**Hand-worked grabbing claw**

**Who and why**
- For hobbyists and school clubs who want to pick up balls and blocks just out of reach and see how the mechanism works.
- It is a cheap product. About 30 are made a year.

**What it must do**
- Work with one adult hand, left or right, without electric power.
- Keep its hold when the hand relaxes.
- Carry a smooth ball of 90 mm and 0.5 kg with the claw pointing straight down.
- Lift a dry 40 mm cube of 0.2 kg by its sides, at a friction of 0.5.
- Open to at least 140 mm between opposite gripping faces.
- Reach at least 160 mm beyond the holding hand.

**Limits**
- Closed, it goes into a box of 280 x 150 x 150 mm.
- Mass: no more than 250 g.
- Effort to work it: no more than 40 N anywhere in its travel.

**Rough handling**
- The hand control survives a push of 150 N and a pull of 100 N.
- A gripping end survives a sideways knock of 15 N.

**Environment and upkeep**
- Dry rooms at normal room temperature.
- Whatever wears out first is changed by the owner without taking the claw apart.

**Who makes it**
- A one-person workshop with a desktop filament printer, bed 200 x 200 mm.
- No money for moulds. Finishing is by hand tools and a small drill press.
- Anything not made there must be ordinary catalogue hardware.

**Design reasoning**

**Holding on with the hand relaxed**

The claw has to hold while the hand rests, so something elastic must close it and the hand must open it. The load is 0.5 × 9.81 = 4.9 N for the ball and 2.0 N for the cube.

Two fingers would be cheapest, but a ball rolls out sideways between them. Three hold a ball, but no two of them face each other across a cube. Four at 90° do both: they close round the ball and meet the cube on all four sides. I accept the extra set of parts.

To open from shut to 140 mm, each gripping face must travel about 66 mm. A thumb moves about 20 mm comfortably, so the linkage must multiply at least 3.3 times. A 30 mm stroke would ask for less and pinch harder, but the thumb would start 12 mm further from the fingers it works against, and the claw would grow by as much. I draw this model with 18 mm, which proves too short once the bands are worn.

**Four fingers from one push**

The hand holds it like a syringe: two fingers hook in front of wings on the grip and the thumb pushes a button. A square plunger carries a hub, the fingers' roots swing in the hub, and links tie each finger back to the body. The other arrangement has the roots on the body and the links on the hub. With the same geometry a forward push then closes the claw, the wrong way round for a claw that holds by itself.

The pins on body and hub lie 23.3 mm off the axis, 44.5 mm apart when shut. The links join each finger 31.5 mm from its root and are 64.6 mm between centres. Over 18 mm the finger swings 36° and the link only about 3°. Near closure a finger turns 0.046 rad per millimetre of plunger, which moves its pad 5.6 mm.

Each finger has three straight lengths: 43 mm outward at 64.5° to the axis, 65 mm leaning 6° inward, and 55 mm at 50.5° inward. The bow leaves room for the 90 mm ball with the claw shut. The ball rests on the heads of the rear tip screws.

For the return I weigh a coil spring under the button against rubber bands. That gap closes to nothing at full stroke, so the coil's solid length would lengthen the claw. Bands lie outside and can be changed by hand. One on each diagonal draws the hub back square. A band 15 mm across and 3 x 1 mm in section is stretched 2.04 times when shut and 2.8 times when open. Eight strands × 3 mm² × 0.5 MPa × (λ − 1/λ²) give 22 N shut and 32 N open.

Is that enough for the ball? Without friction, each millimetre of plunger lets it down 3.8 mm, so it asks for 4.9 × 3.8 = 19 N. At each finger's root the ball turns with 0.08 N m. The bands, less the weight that hangs on the hub, give (22 − 4.9) / (4 × 0.046) = 93 N mm, or 0.09 N m.

**Keeping the tips in line**

A round plunger could turn and set the forks askew to the lugs. The 15 mm square bar runs in a 15.5 mm square bore almost 85 mm long, shared by body and grip. Full-width tenons locate hub and button. Pushes pass through the bar's shoulders, at 150 N under 2 MPa. Pulls pass through M3 screws with about 7 mm of formed thread: 100 / (π × 3 × 7) = 1.5 MPa.

Side play at the root grows towards the tip, so each root turns on a 4 mm shoulder screw in a reamed hole with 0.04 mm of play. Over the eye's 7.4 mm of bearing that gives about 0.7 mm each way at the tip. The shoulder is 12 mm long, and near cheek plus gap are 11.9 mm, so the screw can be tight without clamping the finger.

The links can be looser. Each has a 6 mm journal at both ends, running in 6.3 mm holes. Two journals butt inside the finger or lug, so again a tight screw leaves the joint free. One eye is plain and the other takes the thread. A pair lies head to tail, and all eight links are alike.

The tips are separate plates with mitred sides that meet their neighbours on the diagonals. An inner toe carries a stick-on rubber foot. When the tips have met and the links' 0.3 mm of play is used up, the hub lands on the column, which then bears the bands' lasting pull.

**Splitting it for the printer**

At 30 a year, everything special is printed in PLA, which is stiff and cheap and suits dry rooms. It softens in a hot car.

- The fingers lie on their side, so bending runs along the layers. Flat, each is under 130 mm long and fits the bed whole.
- The plunger also lies down, its tenons resting on the bed.
- Body and grip are separate pieces, each printed with its bore upright. A 45° square spigot centres them, and its funnel in the body prints without support. Four M3 screws and nuts hold the flanges. The screws' rounded heads face the hand, where their ends would stand about 3 mm into the finger room and could scratch. The nuts lie in hexagonal seats in the body's flange.
- Hub, tips and links are printed solid. The button prints thumb face down.
- Pivot holes are drilled afterwards, and the roots' are reamed.

Screws, nuts, brass inserts, rubber feet and bands are bought. There are no cables.

**Putting it together and changing bands**

I bolt body to grip and fit the band posts. The hub gets its inserts and posts, goes onto the plunger, and the plunger slides in from the front. The button closes the tail. Each finger gets its tip, goes into its fork, and then takes a link from each side. The bands come last, over posts whose smooth 3.5 mm shoulders don't cut rubber and whose 5.5 mm heads retain it. The owner changes bands from outside when they crack or have lost a quarter of their pull.

**What it holds, and what it doesn't**

The model that follows still lacks the longer stroke and the deeper fingers asked for below. No claw is to be sold until both are in.

- Ball, 0.5 kg: to be tested with fresh bands, 19 N needed of a calculated 22 N. Bands a quarter down give 16 N, which misses for a frictionless ball. At a friction of 0.28 I estimate a need of 11 N. A slippery or shaken load then wants a pull on the button. The linkage must be redrawn for a longer stroke, so that the ball sinks at most 16 / 4.9 = 3.3 mm per millimetre of plunger. The thumb then has further to go, and the effort has to be worked out anew.
- Cube, 0.2 kg: to be tested with fresh bands. At that opening they give 23.5 N, the cube's weight takes 2.2 N of it, and a pad moves 5.0 mm per millimetre of plunger. Each pad then presses with 21.3 / (4 × 5.0) = 1.06 N, which holds 4 × 1.06 × 0.5 = 2.1 N against 2.0 N. Missed with aged bands, which need a friction of about 0.65. This is the price of the short stroke. The longer one must also bring the pad down to (0.75 × 23.5 − 2.2) / (4 × 0.98) = 3.9 mm per millimetre here. Neither limit leaves anything over, and the bands' pull is only calculated, so the redrawn claw has to lift both ball and cube with worn bands.
- Opening: met, 157 mm between pads against 140 mm.
- Reach: met, 187 mm from the back of the flange to the shut tips against 160 mm, and no less when open.
- Box: met, 246 mm long and 135 mm across both ways, in 280 x 150 x 150 mm.
- Mass: I estimate 165 g. Thick skins could bring it to about 210 g. To be weighed.
- Effort: 32 N at full stroke before sliding friction. To be tested. It is firm for long use.
- Push and pull on the button: met by the stresses above, under 2 MPa where PLA yields at about 47 MPa, with the claw free to move. Missed if a single tip is jammed. Shut, a 150 N push puts (150 − 22) / 5.6 = 23 N on it and 23 × 107 / 84 = 29 MPa in its finger, which holds. Wide open, a tip moves only 3.2 mm per millimetre of plunger, so a 100 N pull puts (100 + 32) / 3.2 = 41 N on it and over 50 MPa in the finger, which may break. So may a 150 N push just short of full stroke: (150 − 32) / 3.2 = 37 N and 37 × 118 / 84 = 52 MPa. People will pull to firm up a hold, so the fingers must be deeper in the plane in which they swing. How deep has to be worked out with the new linkage, which loads a jammed tip harder, and it adds mass.
- Side knock: it twists the finger's first length, 15 × 108 / (0.208 × 8³) = 15 MPa of shear. That counts as 26 MPa of tension, and I estimate 0.55 of yield. To be tested.
- Letting go of the button from full stroke frees about 27 N × 0.018 m = 0.5 J into the meeting tips. To be tested.
- Band change without dismantling: met, as the bands lie outside and slip over the posts' heads.
- One hand, either hand: met. The grip is the same on both sides, and the thumb starts 37 mm behind the wings' front. There are 22 mm of finger room, less 2.4 mm at four corners, where the flange screws' rounded heads stand.
- Catalogue hardware: the 4 mm shoulder screw with an M3 end is the least common item, and its supply is still to be confirmed.
- Cost: not costed. Bought parts and printing hours have to be priced before release.

design.py (build123d, millimetres) builds the pieces and their assembly, and ends with product, the parts list, where each made piece names the folder of its shop programs.

FILE: design.py
"""Four-finger printed claw, worked like a syringe: the thumb opens it, rubber bands shut it."""
from math import acos, atan2, cos, degrees, isclose, radians, sin

from build123d import *


# The claw's own frame: Z along the plunger toward the tips, zero at the links' pins on the body.
FINGERS = 4
QUARTERS = [k * 360 / FINGERS for k in range(FINGERS)]
DIAGONALS = [angle + 180 / FINGERS for angle in QUARTERS]
EDGE = 0.5  # broken edges and lead-ins
ON_BASE = (Align.CENTER, Align.CENTER, Align.MIN)
HANGING = (Align.CENTER, Align.CENTER, Align.MAX)

# M3 hardware: ISO 7045 screws in ISO 4032 nuts or heat-set inserts; DIN 7500 screws, which form their own thread, where PLA gives 2 d
M3, M3_PITCH = 3, 0.5
CLEAR_HOLE = 3.4  # ISO 273, medium
PILOT_HOLE = 2.5  # for a thread-forming screw
HEAD_D, HEAD_H, HEAD_ROUND, SCREW_POINT = 5.6, 2.4, 1.3, 0.35
RECESS_D, RECESS_FLOOR, RECESS_DEPTH, RECESS_W = 2.8, 1, 1.7, 0.7
SUNK_HEAD_H, COUNTERSINK_D = 1.65, 6.3  # ISO 7046 head
INSERT_D, INSERT_L = 4, 3  # in the tips and the forks
NUT_FLATS, NUT_H = 5.5, 2.4
PIVOT_SCREW, TIP_SCREW = 16, 12
END_SCREW, FLANGE_SCREW = 12, 8

# A finger's root turns on a shoulder screw of the ISO 7379 form, which is drawn tight on an insert in the fork's far cheek
PIN_HOLE, PIN_PLAY, PIN_L, PIN_THREAD = 4, 0.04, 12, 7  # an f9 shoulder in reamed holes
PIN_HEAD_D, PIN_HEAD_H, PIN_KEY, PIN_KEY_DEPTH, PIN_EDGE = 7, 3, 2, 2, 0.3

# Linkage, shut. Points are (radius, Z); angles are from the axis, outward positive.
PIN_R = 23.3  # the pins on body and hub
HUB_Z = 44.5
BAR, BOSS_D, ROOT_D = 8, 11, 9  # the finger's square section, its bosses at knuckle and bends, and its root
ROOT_LENGTH, ROOT_ANGLE = 43, 64.5
BACK_LENGTH, BACK_ANGLE = 65, -6
NOSE_LENGTH, NOSE_ANGLE = 55, -50.5
NOSE_ROUND = 2  # where the tip's seat runs out
BOSS_BLEND, CROOK_BLEND, EYE_BLEND = 3, 4, 6  # at a finger's bosses, inside its first bend, and at a link's eyes
KNUCKLE_AT = 31.5  # from the root's pin to the links' pin
LINK_T, LINK_W, EYE_D = 3, 8.5, 11
SIDE_PLAY = 0.2  # each side of a finger or lug
JOURNAL_D, JOURNAL_HOLE = 6, 6.3  # the links' journals butt inside finger and lug, so a tight screw leaves them free
GAP = BAR / 2 + SIDE_PLAY  # inner face of links and forks
CHEEK = GAP + LINK_T  # outer face of the links
JOURNAL_LEAD = 0.3  # on journals and on every pivot's hole
HEAD_SIDES = (1, 1, -1, -1)  # where the head of each lug's screw lies; a finger's own two screws come from the other side


def step(length, angle):
    return Vector(length * sin(radians(angle)), length * cos(radians(angle)))


def slant(way):
    return degrees(atan2(way.X, way.Y))


ANCHOR, ROOT = Vector(PIN_R, 0), Vector(PIN_R, HUB_Z)
KNUCKLE = ROOT + step(KNUCKLE_AT, ROOT_ANGLE)
FIRST_BEND = ROOT + step(ROOT_LENGTH, ROOT_ANGLE)
SECOND_BEND = FIRST_BEND + step(BACK_LENGTH, BACK_ANGLE)
LINK_LENGTH, LINK_ANGLE = (KNUCKLE - ANCHOR).length, slant(KNUCKLE - ANCHOR)

# Tip
TIP_FROM = 32  # from the second bend
TIP_LENGTH, TIP_W, TIP_T = 35, 24, 4
TIP_STRAIGHT, TIP_END_W, TIP_CORNER = 19, 12.5, 1
TIP_HOLES = (5.5, 19)  # from its back edge
TIP_SHOULDER = 2  # the step on the finger that it lies against
TIP_INSERT_HOLE = INSERT_L + 0.2
TIP_SEAT = BAR / 2 - TIP_SHOULDER  # from the finger's centre line
TOE_FROM, TOE_H = 27.5, BAR - TIP_SHOULDER  # inside the tip, beyond the finger's end and level with it, its face at 45 degrees
PAD_D, PAD_TOP_D, PAD_T = 6, 5, 2  # a stick-on rubber foot on the toe's face does the pinching
PAD_SEAT_D, PAD_SEAT_DEPTH = 6.2, 0.6  # its rim takes the shear

# Plunger, hub and button
PLUNGER, PLUNGER_EDGE, STROKE = 15, 1, 18
SLIDE_PLAY = 0.25  # each side
BORE = PLUNGER + 2 * SLIDE_PLAY
TENON_W, TENON_L, SOCKET_PLAY = 8, 4, 0.15
SOCKET = (PLUNGER + 2 * SOCKET_PLAY, TENON_W + 2 * SOCKET_PLAY)
SOCKET_DEPTH = TENON_L + 0.2  # the shoulder bears, not the tenon's end
END_HOLE_DEPTH = 10
HUB_T, FORK_R, FORK_CORNER, FORK_BLEND = 9, 28, 4, 2
FORK_T = 3.5  # one cheek and the gap are 0.1 shorter than the pin's shoulder, so a tight pin leaves the finger free
FORK_FACE = GAP + FORK_T
BUTTON_D, BUTTON_T, BUTTON_EDGE = 27, 8.4, 0.8

# Body
COLUMN_D = 32
HUB_BACK = HUB_Z - HUB_T / 2
OVERTRAVEL = JOURNAL_HOLE - JOURNAL_D  # the tips touch, the links' play is taken up, and the hub lands on the column
COLUMN_END = HUB_BACK - OVERTRAVEL
FLANGE_D, FLANGE_FACE = 59, -6
BODY_FLANGE_T, GRIP_FLANGE_T = 3.4, 2.8
SEAM = FLANGE_FACE - BODY_FLANGE_T
FLANGE_ROUND, COLUMN_BLEND = 1, 1.5
LUG_FRONT, LUG_CORNER = 6, 5.5
BOLT_R, NUT_SEAT, NUT_SEAT_DEPTH = 23, NUT_FLATS + 0.3, 1.6  # hexagonal seats; the screws' heads face the hand
SPIGOT_BASE, SPIGOT_H = 22, 1.6  # square, with flanks at 45 degrees

# Grip
GRIP_BACK, NECK_D, NECK_BLEND = -45, 27, 2
WING_SPAN, WING_W, WING_T = 59, 21.5, 11
WING_CORNER, WING_ROUND, WING_EDGE = 2.5, 2, 1
RIB_W, RIB_HEIGHT, RIB_FOOT_R, RIB_REACH, RIB_SCOOP, RIB_ROUND = 14, 11, 11, 25, 20, 2
BUTTON_FACE = GRIP_BACK - STROKE
PLUNGER_LENGTH = HUB_BACK - BUTTON_FACE  # between its shoulders

# One rubber band on each diagonal, so that the hub is drawn back square
BAND_D, BAND_SLACK_W, BAND_SLACK_T = 15, 3, 1  # as sold
BAND_W, BAND_T = 2.1, 0.7  # as stretched
BODY_POST_Z = 3
BAND_SPAN = HUB_Z - BODY_POST_Z

# A post is a DIN 923 shoulder screw, tight on an insert: no thread cuts the rubber, and the flat head overhangs the band
POST_HEAD_D, POST_HEAD_H = 5.5, 1.5
POST_D, POST_L, POST_SLOT_W, POST_SLOT_DEPTH = 3.5, 3, 0.6, 0.75
POST_M, POST_PITCH, POST_THREAD = 2.5, 0.45, 3.8
POST_INSERT_D, POST_INSERT_L, POST_HOLE_DEPTH = 3.5, 4, 4.8

# Ratings. The bands are stretched 2 to 2.8 times: the thumb gives 22 N to start, 27 N with the tips 100 apart and 32 N at full stroke.
# A caged ball of 90 rests on the tip screws' heads and takes 11 N of the 22 at a friction of 0.28, or 19 N without any.
# Each pad pinches a block of 40 with 1 N, which lifts 0.2 kg at a friction of 0.5 or more. Bands are changed when they have lost a quarter.
PAYLOAD_KG = 0.5  # caged
PUSH_NEWTONS, PULL_NEWTONS = 150, 100  # a hand's full force on the button
KNOCK_NEWTONS = 15  # sideways on one tip: about 0.55 of yield in its slim finger, which won't bear a hand's full force there

ROLL, PITCH, HEIGHT = -45, 12.2, 36.1


def swings(travel):
    """Degrees that a finger and its links have swung outward when the plunger is pushed in so far."""
    base = HUB_Z + travel
    link = degrees(acos((base**2 + LINK_LENGTH**2 - KNUCKLE_AT**2) / (2 * base * LINK_LENGTH)))
    return slant(step(LINK_LENGTH, link) - Vector(0, base)) - ROOT_ANGLE, link - LINK_ANGLE


def radial(angle, z, radius):
    """A place on the side of the column: Z outward, X toward the tips."""
    return Rot(0, 0, angle) * Plane((radius, 0, z), x_dir=(0, 0, 1), z_dir=(1, 0, 0)).location


def finger_plane(angle):
    """The plane in which a finger swings: X outward, Y toward the tips."""
    return Plane.XZ.rotated((0, 0, angle))


def nose_place(along, out):
    """A place on the finger's last length, in the finger's frame: X toward the point, Z outward."""
    way, normal = step(1, NOSE_ANGLE), step(1, NOSE_ANGLE + 90)
    return Plane(SECOND_BEND - ROOT + way * along + normal * out, x_dir=way, z_dir=normal).location


def tip_place():
    """Where a tip lies in its finger's plane, shut."""
    return Pos(ROOT) * nose_place(TIP_FROM, TIP_SEAT)


def pad_place():
    """The middle of the toe's face, in the tip's frame: Z toward the work."""
    return Plane((TIP_LENGTH - TOE_H / 2, 0, -TOE_H / 2), x_dir=(1, 0, 1), z_dir=(1, 0, -1)).location


def end_face(builder, end):
    """The lowest (0) or highest (-1) face."""
    return builder.faces().sort_by(Axis.Z)[end]


def rims(builder):
    return end_face(builder, 0).outer_wire().edges() + end_face(builder, -1).outer_wire().edges()


def mouth(builder, end):
    return end_face(builder, end).inner_wires().edges()


def circles(builder, diameter):
    return builder.edges().filter_by(GeomType.CIRCLE).filter_by(lambda edge: isclose(edge.radius, diameter / 2))


def on_circle(vertices, centre, diameter):
    """The corners at which a boss meets its bars."""
    return vertices.filter_by(lambda vertex: isclose((Vector(vertex) - centre).length, diameter / 2, abs_tol=1e-4))


def make_body():
    with BuildPart() as body:
        # flange and column
        with BuildSketch(Plane.XY.offset(SEAM)):
            Circle(FLANGE_D / 2)
        extrude(amount=BODY_FLANGE_T)
        with BuildSketch(Plane.XY.offset(FLANGE_FACE)):
            Circle(COLUMN_D / 2)
        extrude(amount=COLUMN_END - FLANGE_FACE)
        fillet(circles(body, COLUMN_D).sort_by(Axis.Z)[0], COLUMN_BLEND)
        chamfer(end_face(body, -1).edges(), EDGE)
        # lugs for the links
        with BuildSketch(*[finger_plane(angle) for angle in QUARTERS]) as lug:
            with Locations((0, FLANGE_FACE)):
                Rectangle(FLANGE_D / 2 + EDGE, LUG_FRONT - FLANGE_FACE, align=Align.MIN)
            fillet(lug.vertices().group_by(Axis.X)[-1].sort_by(Axis.Y)[-1], LUG_CORNER)
            with Locations(ANCHOR):
                Circle(JOURNAL_HOLE / 2, mode=Mode.SUBTRACT)
        extrude(amount=BAR / 2, both=True)
        chamfer(circles(body, JOURNAL_HOLE), JOURNAL_LEAD)
        # the lugs end flush with the flange's rim, which is rounded between them
        Cylinder(FLANGE_D / 2, 2 * HUB_Z, mode=Mode.INTERSECT)
        fillet(circles(body, FLANGE_D).group_by(Axis.Z)[1], FLANGE_ROUND)
        # square guide for the plunger, with a funnel for the grip's spigot
        with BuildSketch(Plane.XY.offset(SEAM)) as guide:
            Rectangle(BORE, BORE)
            chamfer(guide.vertices(), PLUNGER_EDGE)
        extrude(amount=COLUMN_END - SEAM, mode=Mode.SUBTRACT)
        chamfer(mouth(body, -1), EDGE)
        funnel = SPIGOT_BASE + 2 * SOCKET_PLAY
        with BuildSketch(Plane.XY.offset(SEAM)):
            Rectangle(funnel, funnel)
        extrude(amount=(funnel - BORE) / 2 + PLUNGER_EDGE, taper=45, mode=Mode.SUBTRACT)
        # flange screws and the seats for their nuts
        with Locations((0, 0, FLANGE_FACE)), PolarLocations(BOLT_R, FINGERS, DIAGONALS[0]):
            Hole(CLEAR_HOLE / 2, BODY_FLANGE_T)
        with BuildSketch(Plane.XY.offset(FLANGE_FACE)):
            with PolarLocations(BOLT_R, FINGERS, DIAGONALS[0]):
                RegularPolygon(NUT_SEAT / 2, 6, major_radius=False)
        extrude(amount=-NUT_SEAT_DEPTH, mode=Mode.SUBTRACT)
        # band posts
        with Locations(*[radial(angle, BODY_POST_Z, COLUMN_D / 2) for angle in DIAGONALS]):
            Hole(POST_INSERT_D / 2, POST_HOLE_DEPTH)
    return body.part


def make_grip():
    wing_front = GRIP_BACK + WING_T
    rib_foot, rib_end = (RIB_FOOT_R, wing_front + RIB_HEIGHT), (RIB_REACH, wing_front)
    with BuildPart() as grip:
        # wings, blended into the neck
        with BuildSketch(Plane.XY.offset(GRIP_BACK)):
            RectangleRounded(WING_SPAN, WING_W, WING_CORNER)
        extrude(amount=WING_T)
        fillet(end_face(grip, -1).edges(), WING_ROUND)
        with BuildSketch(Plane.XY.offset(GRIP_BACK)):
            Circle(NECK_D / 2)
        extrude(amount=SEAM - GRIP_BACK)
        fillet(circles(grip, NECK_D).group_by(Axis.Z)[1], NECK_BLEND)
        chamfer(end_face(grip, 0).edges(), WING_EDGE)
        # scooped ribs, on which two fingers pull
        with BuildPart() as ribs:
            with BuildSketch(Plane.XZ):
                with BuildLine():
                    RadiusArc(rib_end, rib_foot, RIB_SCOOP)
                    Polyline(rib_foot, (RIB_FOOT_R, GRIP_BACK), (RIB_REACH, GRIP_BACK), rib_end)
                make_face()
                mirror(about=Plane.YZ)
            extrude(amount=RIB_W / 2, both=True)
            fillet(circles(ribs, 2 * RIB_SCOOP), RIB_ROUND)
        # flange
        with BuildSketch(Plane.XY.offset(SEAM)):
            Circle(FLANGE_D / 2)
            with PolarLocations(BOLT_R, FINGERS, DIAGONALS[0]):
                Circle(CLEAR_HOLE / 2, mode=Mode.SUBTRACT)
        extrude(amount=-GRIP_FLANGE_T)
        # spigot, which centres and clocks the grip in the body
        with BuildSketch(Plane.XY.offset(SEAM)):
            Rectangle(SPIGOT_BASE, SPIGOT_BASE)
        extrude(amount=SPIGOT_H, taper=45)
        # square guide for the plunger
        with BuildSketch(Plane.XY.offset(GRIP_BACK)):
            Rectangle(BORE, BORE)
        extrude(amount=SEAM + SPIGOT_H - GRIP_BACK, mode=Mode.SUBTRACT)
        chamfer(mouth(grip, 0) + mouth(grip, -1), EDGE)
    return grip.part


def make_plunger():
    """Z = 0 is the shoulder for the button."""
    with BuildPart() as plunger:
        with BuildSketch() as section:
            Rectangle(PLUNGER, PLUNGER)
            chamfer(section.vertices(), PLUNGER_EDGE)
        extrude(amount=PLUNGER_LENGTH)
        # a tenon with a screw hole at each end
        with BuildSketch(Plane.XY.offset(-TENON_L)):
            Rectangle(PLUNGER, TENON_W)
        extrude(amount=PLUNGER_LENGTH + 2 * TENON_L)
        chamfer(rims(plunger), EDGE)
        with Locations(Pos(0, 0, PLUNGER_LENGTH + TENON_L), Pos(0, 0, -TENON_L) * Rot(180, 0, 0)):
            Hole(PILOT_HOLE / 2, END_HOLE_DEPTH)
    return plunger.part


def make_hub():
    """Z = 0 is the plane of the fingers' pins."""
    with BuildPart() as hub:
        # four forks of two cheeks each
        with BuildSketch(*[finger_plane(angle).offset(side * (GAP + FORK_T / 2)) for angle in QUARTERS for side in (1, -1)]) as cheek:
            Rectangle(FORK_R, HUB_T, align=(Align.MIN, Align.CENTER))
            fillet(cheek.vertices().group_by(Axis.X)[-1], FORK_CORNER)
        extrude(amount=FORK_T / 2, both=True)
        Cylinder(COLUMN_D / 2, HUB_T)
        outside = hub.edges().filter_by(Axis.Z).filter_by(lambda edge: isclose(min(abs(edge.center().X), abs(edge.center().Y)), FORK_FACE))
        fillet(outside.sort_by_distance((0, 0, 0))[:2 * FINGERS], FORK_BLEND)
        # broken edges, which also lead the fingers into the forks
        chamfer(rims(hub), EDGE)
        # one hole through both cheeks: the pin's shoulder lies in one, its insert in the other
        with Locations(*[finger_plane(angle).location * Rot(turn, 0, 0) * Pos(PIN_R, 0, FORK_FACE) for angle in QUARTERS for turn in (0, 180)]):
            CounterSinkHole(PIN_HOLE / 2, PIN_HOLE / 2 + JOURNAL_LEAD, FORK_T, 90)
        # socket for the plunger's tenon
        with BuildSketch(Plane.XY.offset(-HUB_T / 2)):
            Rectangle(*SOCKET)
        extrude(amount=SOCKET_DEPTH, mode=Mode.SUBTRACT)
        chamfer(mouth(hub, 0), EDGE)
        Hole(CLEAR_HOLE / 2)
        # band posts
        with Locations(*[radial(angle, 0, COLUMN_D / 2) for angle in DIAGONALS]):
            Hole(POST_INSERT_D / 2, POST_HOLE_DEPTH)
    return hub.part


def make_button():
    """Z = 0 is the face that meets the grip."""
    with BuildPart() as button:
        Cylinder(BUTTON_D / 2, BUTTON_T, align=HANGING)
        chamfer(rims(button), BUTTON_EDGE)
        # socket for the plunger's tenon, and a screw that lies flush under the thumb
        with BuildSketch():
            Rectangle(*SOCKET)
        extrude(amount=-SOCKET_DEPTH, mode=Mode.SUBTRACT)
        chamfer(mouth(button, -1), EDGE)
        with Locations(Pos(0, 0, -BUTTON_T) * Rot(180, 0, 0)):
            CounterSinkHole(CLEAR_HOLE / 2, COUNTERSINK_D / 2, BUTTON_T, 90)
    return button.part


def make_finger():
    """It lies on its side, with the root's pin at the origin, X outward and Y toward the tips."""
    root, knuckle, first, second = Vector(0, 0), KNUCKLE - ROOT, FIRST_BEND - ROOT, SECOND_BEND - ROOT
    corners = [root, first, second, second + step(NOSE_LENGTH, NOSE_ANGLE)]
    with BuildPart() as finger:
        with BuildSketch() as outline:
            # three straight lengths, and bosses blended into them
            for start, end in zip(corners, corners[1:]):
                SlotCenterPoint((start + end) / 2, end, BAR)
            fillet(outline.vertices().sort_by_distance(first - Vector(BAR / 2, 0))[0], CROOK_BLEND)
            Circle(ROOT_D / 2)
            with Locations(knuckle, first, second):
                Circle(BOSS_D / 2)
            for centre, diameter in ((root, ROOT_D), (knuckle, BOSS_D), (first, BOSS_D), (second, BOSS_D)):
                fillet(on_circle(outline.vertices(), centre, diameter), BOSS_BLEND)
            # seat for the tip
            with Locations(Pos(nose_place(TIP_FROM, TIP_SEAT).position) * Rot(0, 0, 90 - NOSE_ANGLE)):
                Rectangle(TIP_LENGTH, BAR, align=(Align.MIN, Align.MAX), mode=Mode.SUBTRACT)
            fillet(outline.vertices().sort_by(Axis.Y)[-1], NOSE_ROUND)
        extrude(amount=BAR / 2, both=True)
        chamfer(rims(finger), EDGE)
        # the root runs on its pin's shoulder, the knuckle on the links' journals
        with Locations(root):
            Hole(PIN_HOLE / 2)
        with Locations(knuckle):
            Hole(JOURNAL_HOLE / 2)
        chamfer(mouth(finger, 0) + mouth(finger, -1), JOURNAL_LEAD)
        # screw holes for the tip
        with Locations(*[nose_place(TIP_FROM + x, TIP_SEAT) for x in TIP_HOLES]):
            Hole(CLEAR_HOLE / 2, BAR)
    return finger.part


def make_tip():
    """The origin is the middle of the back edge, on the face that lies on the finger."""
    half = [(0, TIP_W / 2), (TIP_STRAIGHT, TIP_W / 2), (TIP_LENGTH, TIP_END_W / 2)]
    with BuildPart() as tip:
        with BuildSketch() as outline:
            Polygon(*[(x, -y) for x, y in half], *half[::-1], align=None)
            fillet(outline.vertices(), TIP_CORNER)
        extrude(amount=TIP_T)
        chamfer(end_face(tip, -1).edges(), EDGE)
        # the toe, whose face lies flat on the work
        with BuildPart():
            with BuildSketch(Plane.XZ):
                Polygon((TOE_FROM, 0), (TOE_FROM, -TOE_H), (TIP_LENGTH - TOE_H, -TOE_H), (TIP_LENGTH, 0), align=None)
            extrude(amount=TIP_W / 2, both=True)
            extrude(outline.sketch, amount=-TOE_H, mode=Mode.INTERSECT)
        with Locations(pad_place()):
            Hole(PAD_SEAT_D / 2, PAD_SEAT_DEPTH)
        # mitred lands over plate and toe, on which it meets its two neighbours
        for side in (1, -1):
            parting = Plane((0, 0, 0), z_dir=(1, 0, side)).location
            split(bisect_by=Plane(tip_place().inverse() * parting))
        # the inserts go in from the finger's side
        with Locations(*[Pos(x, 0, 0) * Rot(180, 0, 0) for x in TIP_HOLES]):
            CounterBoreHole(CLEAR_HOLE / 2, INSERT_D / 2, TIP_INSERT_HOLE, TIP_T)
    return tip.part


def make_link():
    """Z = 0 is its outer face. A screw passes the eye at -X and threads into its partner's eye at +X: a pair lies head to tail."""
    eyes = [(-LINK_LENGTH / 2, 0), (LINK_LENGTH / 2, 0)]
    with BuildPart() as link:
        with BuildSketch() as outline:
            Rectangle(LINK_LENGTH, LINK_W)
            with Locations(*eyes):
                Circle(EYE_D / 2)
            fillet(outline.edges().filter_by(Axis.X).vertices(), EYE_BLEND)
        extrude(amount=LINK_T)
        chamfer(rims(link), EDGE)
        # journals, each half as long as the gap between a pair
        with Locations(*eyes):
            Cylinder(JOURNAL_D / 2, CHEEK, align=ON_BASE)
        chamfer(link.edges().group_by(Axis.Z)[-1], JOURNAL_LEAD)
        for eye, hole in zip(eyes, (CLEAR_HOLE, PILOT_HOLE)):
            with Locations(eye):
                Hole(hole / 2)
    return link.part


def make_rubber_band():
    """As stretched, with the body's post at the origin."""
    with BuildPart() as band:
        with BuildSketch():
            with Locations((BAND_SPAN / 2, 0)):
                SlotCenterToCenter(BAND_SPAN, POST_D + 2 * BAND_T)
                SlotCenterToCenter(BAND_SPAN, POST_D, mode=Mode.SUBTRACT)
        extrude(amount=BAND_W / 2, both=True)
    return band.part


def make_screw(length, sunk=False):
    """M3 with a cross recess. The origin is under a pan head, or on top of a countersunk one."""
    top = 0 if sunk else HEAD_H
    with BuildPart() as screw:
        if sunk:
            Cylinder(HEAD_D / 2, SUNK_HEAD_H, align=HANGING)
            Cone(M3 / 2, COUNTERSINK_D / 2, SUNK_HEAD_H, align=HANGING, mode=Mode.INTERSECT)
        else:
            Cylinder(HEAD_D / 2, HEAD_H, align=ON_BASE)
            fillet(end_face(screw, -1).edges(), HEAD_ROUND)
        Cylinder(M3 / 2, length, align=HANGING)
        chamfer(end_face(screw, 0).edges(), SCREW_POINT)
        with BuildSketch(Plane.XZ, Plane.YZ):
            floor = top - RECESS_DEPTH
            Polygon((-RECESS_D / 2, top), (-RECESS_FLOOR / 2, floor), (RECESS_FLOOR / 2, floor), (RECESS_D / 2, top), align=None)
        extrude(amount=RECESS_W / 2, both=True, mode=Mode.SUBTRACT)
    return screw.part


def make_root_screw():
    """The origin is the step between shoulder and thread."""
    with BuildPart() as screw:
        Cylinder((PIN_HOLE - PIN_PLAY) / 2, PIN_L, align=ON_BASE)
        with Locations((0, 0, PIN_L)):
            Cylinder(PIN_HEAD_D / 2, PIN_HEAD_H, align=ON_BASE)
        Cylinder(M3 / 2, PIN_THREAD, align=HANGING)
        chamfer(rims(screw), PIN_EDGE)
        with BuildSketch(Plane.XY.offset(PIN_L + PIN_HEAD_H)):
            RegularPolygon(PIN_KEY / 2, 6, major_radius=False)
        extrude(amount=-PIN_KEY_DEPTH, mode=Mode.SUBTRACT)
    return screw.part


def make_post_screw():
    """The origin is the step between shoulder and thread."""
    with BuildPart() as screw:
        Cylinder(POST_D / 2, POST_L, align=ON_BASE)
        with Locations((0, 0, POST_L)):
            Cylinder(POST_HEAD_D / 2, POST_HEAD_H, align=ON_BASE)
        Cylinder(POST_M / 2, POST_THREAD, align=HANGING)
        chamfer(end_face(screw, 0).edges(), PIN_EDGE)
        fillet(end_face(screw, -1).edges(), EDGE)
        with Locations((0, 0, POST_L + POST_HEAD_H)):
            Box(POST_SLOT_W, 2 * POST_HEAD_D, POST_SLOT_DEPTH, align=HANGING, mode=Mode.SUBTRACT)
    return screw.part


def make_insert(thread, diameter, length):
    """Brass heat-set insert; its knurl melts into the PLA."""
    with BuildPart() as insert:
        Cylinder(diameter / 2, length, align=HANGING)
        Hole(thread / 2)
    return insert.part


def make_pad():
    """Z = 0 is its sticky face."""
    with BuildPart() as pad:
        Cone(PAD_TOP_D / 2, PAD_D / 2, PAD_T, align=HANGING)
    return pad.part


def make_flange_nut():
    with BuildPart() as nut:
        with BuildSketch():
            RegularPolygon(NUT_FLATS / 2, 6, major_radius=False)
            Circle(M3 / 2, mode=Mode.SUBTRACT)
        extrude(amount=NUT_H)
    return nut.part


if __name__ == "__main__":
    body, grip, plunger, hub, button = make_body(), make_grip(), make_plunger(), make_hub(), make_button()
    finger, tip, link, band = make_finger(), make_tip(), make_link(), make_rubber_band()
    pivot_screw, tip_screw, root_screw, post_screw = make_screw(PIVOT_SCREW), make_screw(TIP_SCREW), make_root_screw(), make_post_screw()
    hub_screw, button_screw = make_screw(END_SCREW), make_screw(END_SCREW, sunk=True)
    flange_screw, flange_nut = make_screw(FLANGE_SCREW), make_flange_nut()
    insert, post_insert, pad = make_insert(M3, INSERT_D, INSERT_L), make_insert(POST_M, POST_INSERT_D, POST_INSERT_L), make_pad()

    claw = Pos(0, 0, HEIGHT) * Rot(0, PITCH, 0) * Rot(ROLL, 0, 0) * Rot(0, -90, 0)
    flip = Rot(180, 0, 0)
    facing = {1: Rot(0, 0, 0), -1: flip}
    planes = [claw * finger_plane(angle).location for angle in QUARTERS]
    tips = [plane * tip_place() for plane in planes]
    links = [plane * Pos((ANCHOR + KNUCKLE) / 2) * Rot(0, 0, sign * 90 - LINK_ANGLE) * facing[-sign * side] * Pos(0, 0, -CHEEK)
             for plane, side in zip(planes, HEAD_SIDES) for sign in (1, -1)]
    pivots = [plane * Pos(point) * facing[sign * side] * Pos(0, 0, CHEEK) for plane, side in zip(planes, HEAD_SIDES)
              for point, sign in ((KNUCKLE, -1), (ANCHOR, 1))]
    roots = [plane * Pos(ROOT) * facing[-side] * Pos(0, 0, -GAP) for plane, side in zip(planes, HEAD_SIDES)]  # inside the far cheeks
    bolts = [claw * Rot(0, 0, angle) * Pos(BOLT_R, 0, 0) for angle in DIAGONALS]
    body_posts, hub_posts = ([claw * radial(angle, z, COLUMN_D / 2) for angle in DIAGONALS] for z in (BODY_POST_Z, HUB_Z))

    assembly = Compound(children=[
        claw * body,  # Body-1
        claw * grip,  # Grip-1
        claw * Pos(0, 0, BUTTON_FACE) * plunger,  # Plunger-1
        claw * Pos(0, 0, HUB_Z) * hub,  # Hub-1
        claw * Pos(0, 0, BUTTON_FACE) * button,  # Button-1
        *[plane * Pos(ROOT) * finger for plane in planes],  # Finger
        *[place * tip for place in tips],  # Tip
        *[place * link for place in links],  # Link
        *[place * pad_place() * Pos(0, 0, -PAD_SEAT_DEPTH) * flip * pad for place in tips],  # Pad
        *[place * pivot_screw for place in pivots],  # Pivot screw
        *[place * root_screw for place in roots],  # Root screw
        *[place * Pos(x, 0, -TIP_SEAT - BAR / 2) * flip * tip_screw for place in tips for x in TIP_HOLES],  # Tip screw
        claw * Pos(0, 0, HUB_Z + HUB_T / 2) * hub_screw,  # Hub screw-1
        claw * Pos(0, 0, BUTTON_FACE - BUTTON_T) * flip * button_screw,  # Button screw-1
        *[place * Pos(0, 0, SEAM - GRIP_FLANGE_T) * flip * flange_screw for place in bolts],  # Flange screw
        *[place * Pos(0, 0, FLANGE_FACE - NUT_SEAT_DEPTH) * flange_nut for place in bolts],  # Flange nut
        *[place * Pos(x, 0, 0) * flip * insert for place in tips for x in TIP_HOLES],  # Tip insert
        *[place * insert for place in roots],  # Root insert
        *[place * post_insert for place in body_posts + hub_posts],  # Post insert
        *[place * post_screw for place in body_posts + hub_posts],  # Post screw
        *[place * Pos(0, 0, POST_L / 2) * band for place in body_posts],  # Rubber band
    ])

    def at(place, x=0, y=0, z=0):
        return list((place * Pos(x, y, z)).position)

    def way(place, x=0, y=0, z=0):
        return list(Vector(*at(place, x, y, z)) - place.position)

    def copies(name, first, count=1):
        return [f"{name}-{first + k}" for k in range(count)]

    def forming_screw(form, length):
        return {"bought": f"thread-forming screw DIN 7500 {form} M3x{length}", "material": "cold-heading steel C10C", "finish": "zinc steel",
                "threads": [{"male": True, "d": M3, "pitch": -M3_PITCH, "from": [0, 0, 0], "to": [0, 0, -length]}]}

    def shoulder_screw(name, thread, pitch, length):
        return {"bought": f"shoulder screw {name}", "material": "bolt steel 23MnB4", "finish": "zinc steel",
                "threads": [{"male": True, "d": thread, "pitch": pitch, "from": [0, 0, 0], "to": [0, 0, -length]}]}

    def finger_steps(k):
        """Tip on the finger, finger in its fork, then the two links."""
        side, plane, (knuckle, anchor) = HEAD_SIDES[k], planes[k], copies("Pivot screw", 2 * k + 1, 2)
        return [
            {"group": f"finger {k + 1}", "steps": [
                {"put": [f"Tip-{k + 1}"]},
                {"put": copies("Tip insert", 2 * k + 1, 2), "from": way(tips[k], z=-1), "travel": 10},
                {"put": [f"Pad-{k + 1}"], "from": way(tips[k] * pad_place(), z=1), "travel": 10},
                {"put": [f"Finger-{k + 1}"], "from": way(tips[k], z=-1), "travel": 10},
                {"put": copies("Tip screw", 2 * k + 1, 2), "from": way(tips[k], z=-1), "travel": 15}]},
            {"put": [f"@finger {k + 1}"], "from": way(plane, x=1), "travel": 40},
            {"put": [f"Root screw-{k + 1}"], "from": way(roots[k], z=1), "travel": 25},
            {"put": [f"Link-{2 * k + 1}"], "from": way(plane, z=side), "travel": 10},
            {"put": [f"Link-{2 * k + 2}"], "from": way(plane, z=-side), "travel": 10},
            {"put": [anchor], "from": way(plane, z=side), "travel": 20},
            {"put": [knuckle], "from": way(plane, z=-side), "travel": 20}]

    def post_steps(first, posts):
        return [{"put": [f"{name}-{first + k}"], "from": way(post, z=1), "travel": 15}
                for k, post in enumerate(posts) for name in POST_PARTS]

    POST_PARTS = ("Post insert", "Post screw")
    WHITE, RED, GREY = "#f1ece0 plastic", "#d8200f plastic", "#8a8a8e plastic"
    forward, backward = way(claw, z=1), way(claw, z=-1)
    each = range(FINGERS)
    finger_swings, link_swings = zip(*[swings(travel) for travel in range(STROKE + 1)])

    product = {
        "name": "Four-finger printed claw",
        "yearly": 30,
        "pieces": {
            "Body": {"folder": "body", "material": "PLA", "finish": WHITE},
            "Grip": {"folder": "grip", "material": "PLA", "finish": WHITE},
            "Finger": {"folder": "finger", "material": "PLA", "finish": WHITE},
            "Plunger": {"folder": "plunger", "material": "PLA", "finish": RED},
            "Hub": {"folder": "hub", "material": "PLA", "finish": RED},
            "Tip": {"folder": "tip", "material": "PLA", "finish": RED},
            "Link": {"folder": "link", "material": "PLA", "finish": GREY},
            "Button": {"folder": "button", "material": "PLA", "finish": GREY},
            "Pivot screw": forming_screw("C", PIVOT_SCREW),
            "Tip screw": {"bought": f"ISO7045 M3x{TIP_SCREW}"},
            "Tip insert": {"bought": f"INSERT M3x{INSERT_L}"},
            "Pad": {"bought": f"FOOT {PAD_D}x{PAD_T}", "finish": "clear"},
            "Root screw": shoulder_screw(f"{PIN_HOLE} x {PIN_L}, M3, hexagon socket, ISO 7379 form", M3, M3_PITCH, PIN_THREAD),
            "Root insert": {"bought": f"INSERT M3x{INSERT_L}"},
            "Hub screw": forming_screw("C", END_SCREW),
            "Post screw": shoulder_screw(f"DIN 923 M{POST_M}, shoulder {POST_D} x {POST_L}", POST_M, POST_PITCH, POST_THREAD),
            "Post insert": {"bought": f"INSERT M{POST_M}x{POST_INSERT_L}"},
            "Button screw": forming_screw("M", END_SCREW),
            "Flange screw": {"bought": f"ISO7045 M3x{FLANGE_SCREW}"},
            "Flange nut": {"bought": "ISO4032 M3"},
            "Rubber band": {"bought": f"rubber band, {BAND_D} across, {BAND_SLACK_W} x {BAND_SLACK_T}", "material": "rubber NR", "finish": "#e8d9a8 rubber", "grams": 0.14},
        },
        "bodies": {
            "frame": ["Body-1", "Grip-1"],
            "plunger": ["Plunger-1", "Hub-1", "Button-1", "Hub screw-1", "Button screw-1", *copies("Root screw", 1, FINGERS), *copies("Root insert", 1, FINGERS),
                        *[copy for name in POST_PARTS for copy in copies(name, FINGERS + 1, FINGERS)]],
            **{f"finger {k + 1}": [f"Finger-{k + 1}", f"Tip-{k + 1}", f"Pad-{k + 1}",
                                   *copies("Tip screw", 2 * k + 1, 2), *copies("Tip insert", 2 * k + 1, 2)] for k in each},
            **{f"links {k + 1}": [*copies("Link", 2 * k + 1, 2), *copies("Pivot screw", 2 * k + 1, 2)] for k in each},
        },
        # the knurled inserts are melted in with a hot tip, not pressed cold
        "joins": [*[[copy, "Body-1", "press"] for copy in copies("Post insert", 1, FINGERS)],
                  *[[copy, "Hub-1", "press"] for copy in copies("Post insert", FINGERS + 1, FINGERS) + copies("Root insert", 1, FINGERS)],
                  *[[copy, f"Tip-{k + 1}", "press"] for k in each for copy in copies("Tip insert", 2 * k + 1, 2)],
                  *[[f"Pad-{k + 1}", f"Tip-{k + 1}", "glue"] for k in each]],
        "joints": [
            {"name": "plunger", "type": "slide", "on": "frame", "moves": "plunger", "at": at(claw), "axis": forward, "range": [0, STROKE], "lifted": True},
            *[{"name": f"finger {k + 1}", "type": "hinge", "on": "plunger", "moves": f"finger {k + 1}", "at": at(planes[k], *ROOT),
               "axis": way(planes[k], z=-1), "range": [0, max(finger_swings)]} for k in each],
            *[{"name": f"links {k + 1}", "type": "hinge", "on": "frame", "moves": f"links {k + 1}", "at": at(planes[k], *ANCHOR),
               "axis": way(planes[k], z=-1), "range": [min(link_swings), max(link_swings)]} for k in each],
        ],
        "loops": [{"between": [f"links {k + 1}", f"finger {k + 1}"], "at": at(planes[k], *KNUCKLE), "axis": way(planes[k], z=-1)} for k in each],
        "stops": [{"joint": "plunger", "at": 0, "between": ["Hub-1", "Body-1"]},  # once the links' play is taken up
                  {"joint": "plunger", "at": 0, "between": ["Tip-1", "Tip-2"]},
                  {"joint": "plunger", "at": STROKE, "between": ["Button-1", "Grip-1"]}],
        "springs": [{"copy": f"Rubber band-{k + 1}", "from": ["frame", at(body_posts[k], z=POST_L / 2)],
                     "to": ["plunger", at(hub_posts[k], z=POST_L / 2)]} for k in each],
        "order": [
            {"put": ["Grip-1"]},
            {"put": ["Body-1"], "from": forward, "travel": 10},
            {"put": copies("Flange nut", 1, FINGERS), "from": forward, "travel": 55},
            {"put": copies("Flange screw", 1, FINGERS), "from": backward, "travel": 45},
            *post_steps(1, body_posts),
            {"group": "plunger", "steps": [
                {"put": ["Hub-1"]},
                *[{"put": [f"Root insert-{k + 1}"], "from": way(roots[k], z=-1), "travel": 10} for k in each],
                *post_steps(FINGERS + 1, hub_posts),
                {"put": ["Plunger-1"], "from": backward, "travel": 10},
                {"put": ["Hub screw-1"], "from": forward, "travel": 15}]},
            {"put": ["@plunger"], "from": forward, "travel": 115},
            {"put": ["Button-1"], "from": backward, "travel": 10},
            {"put": ["Button screw-1"], "from": backward, "travel": 15},
            *[item for k in each for item in finger_steps(k)],
            *[{"put": [copy], "in_place": "opened"} for copy in copies("Rubber band", 1, FINGERS)],  # closed loops, stretched over the posts' heads
        ],
        "stands": False,  # in use it is held in the hand
        "tools": [{"on": "Hub-1", "at": at(claw, z=SECOND_BEND.Y), "payload_kg": PAYLOAD_KG}],  # the tool is the cage of all four fingers
        "show": [
            {"move": {"plunger": STROKE}, "seconds": 1.5},
            {"move": {"plunger": 0}, "seconds": 1.2},
            {"move": {"plunger": STROKE}, "seconds": 1.2},
            {"move": {"plunger": STROKE / 3}, "seconds": 1.2},
            {"move": {"plunger": 0}, "seconds": 0.9},
        ],
        "carries": [{"on": copies("Tip", 1, FINGERS), "newtons": 9.81 * PAYLOAD_KG, "way": forward}],
        "spec": {
            "grams": 165,
            "size": [240, None, None],
            "loads": [{"on": "Button-1", "newtons": PUSH_NEWTONS, "way": forward},
                      {"on": "Button-1", "newtons": PULL_NEWTONS, "way": backward},
                      {"on": "Tip-1", "newtons": KNOCK_NEWTONS, "way": way(planes[0], z=1), "at": at(tips[0], x=TIP_STRAIGHT)}],
        },
    }
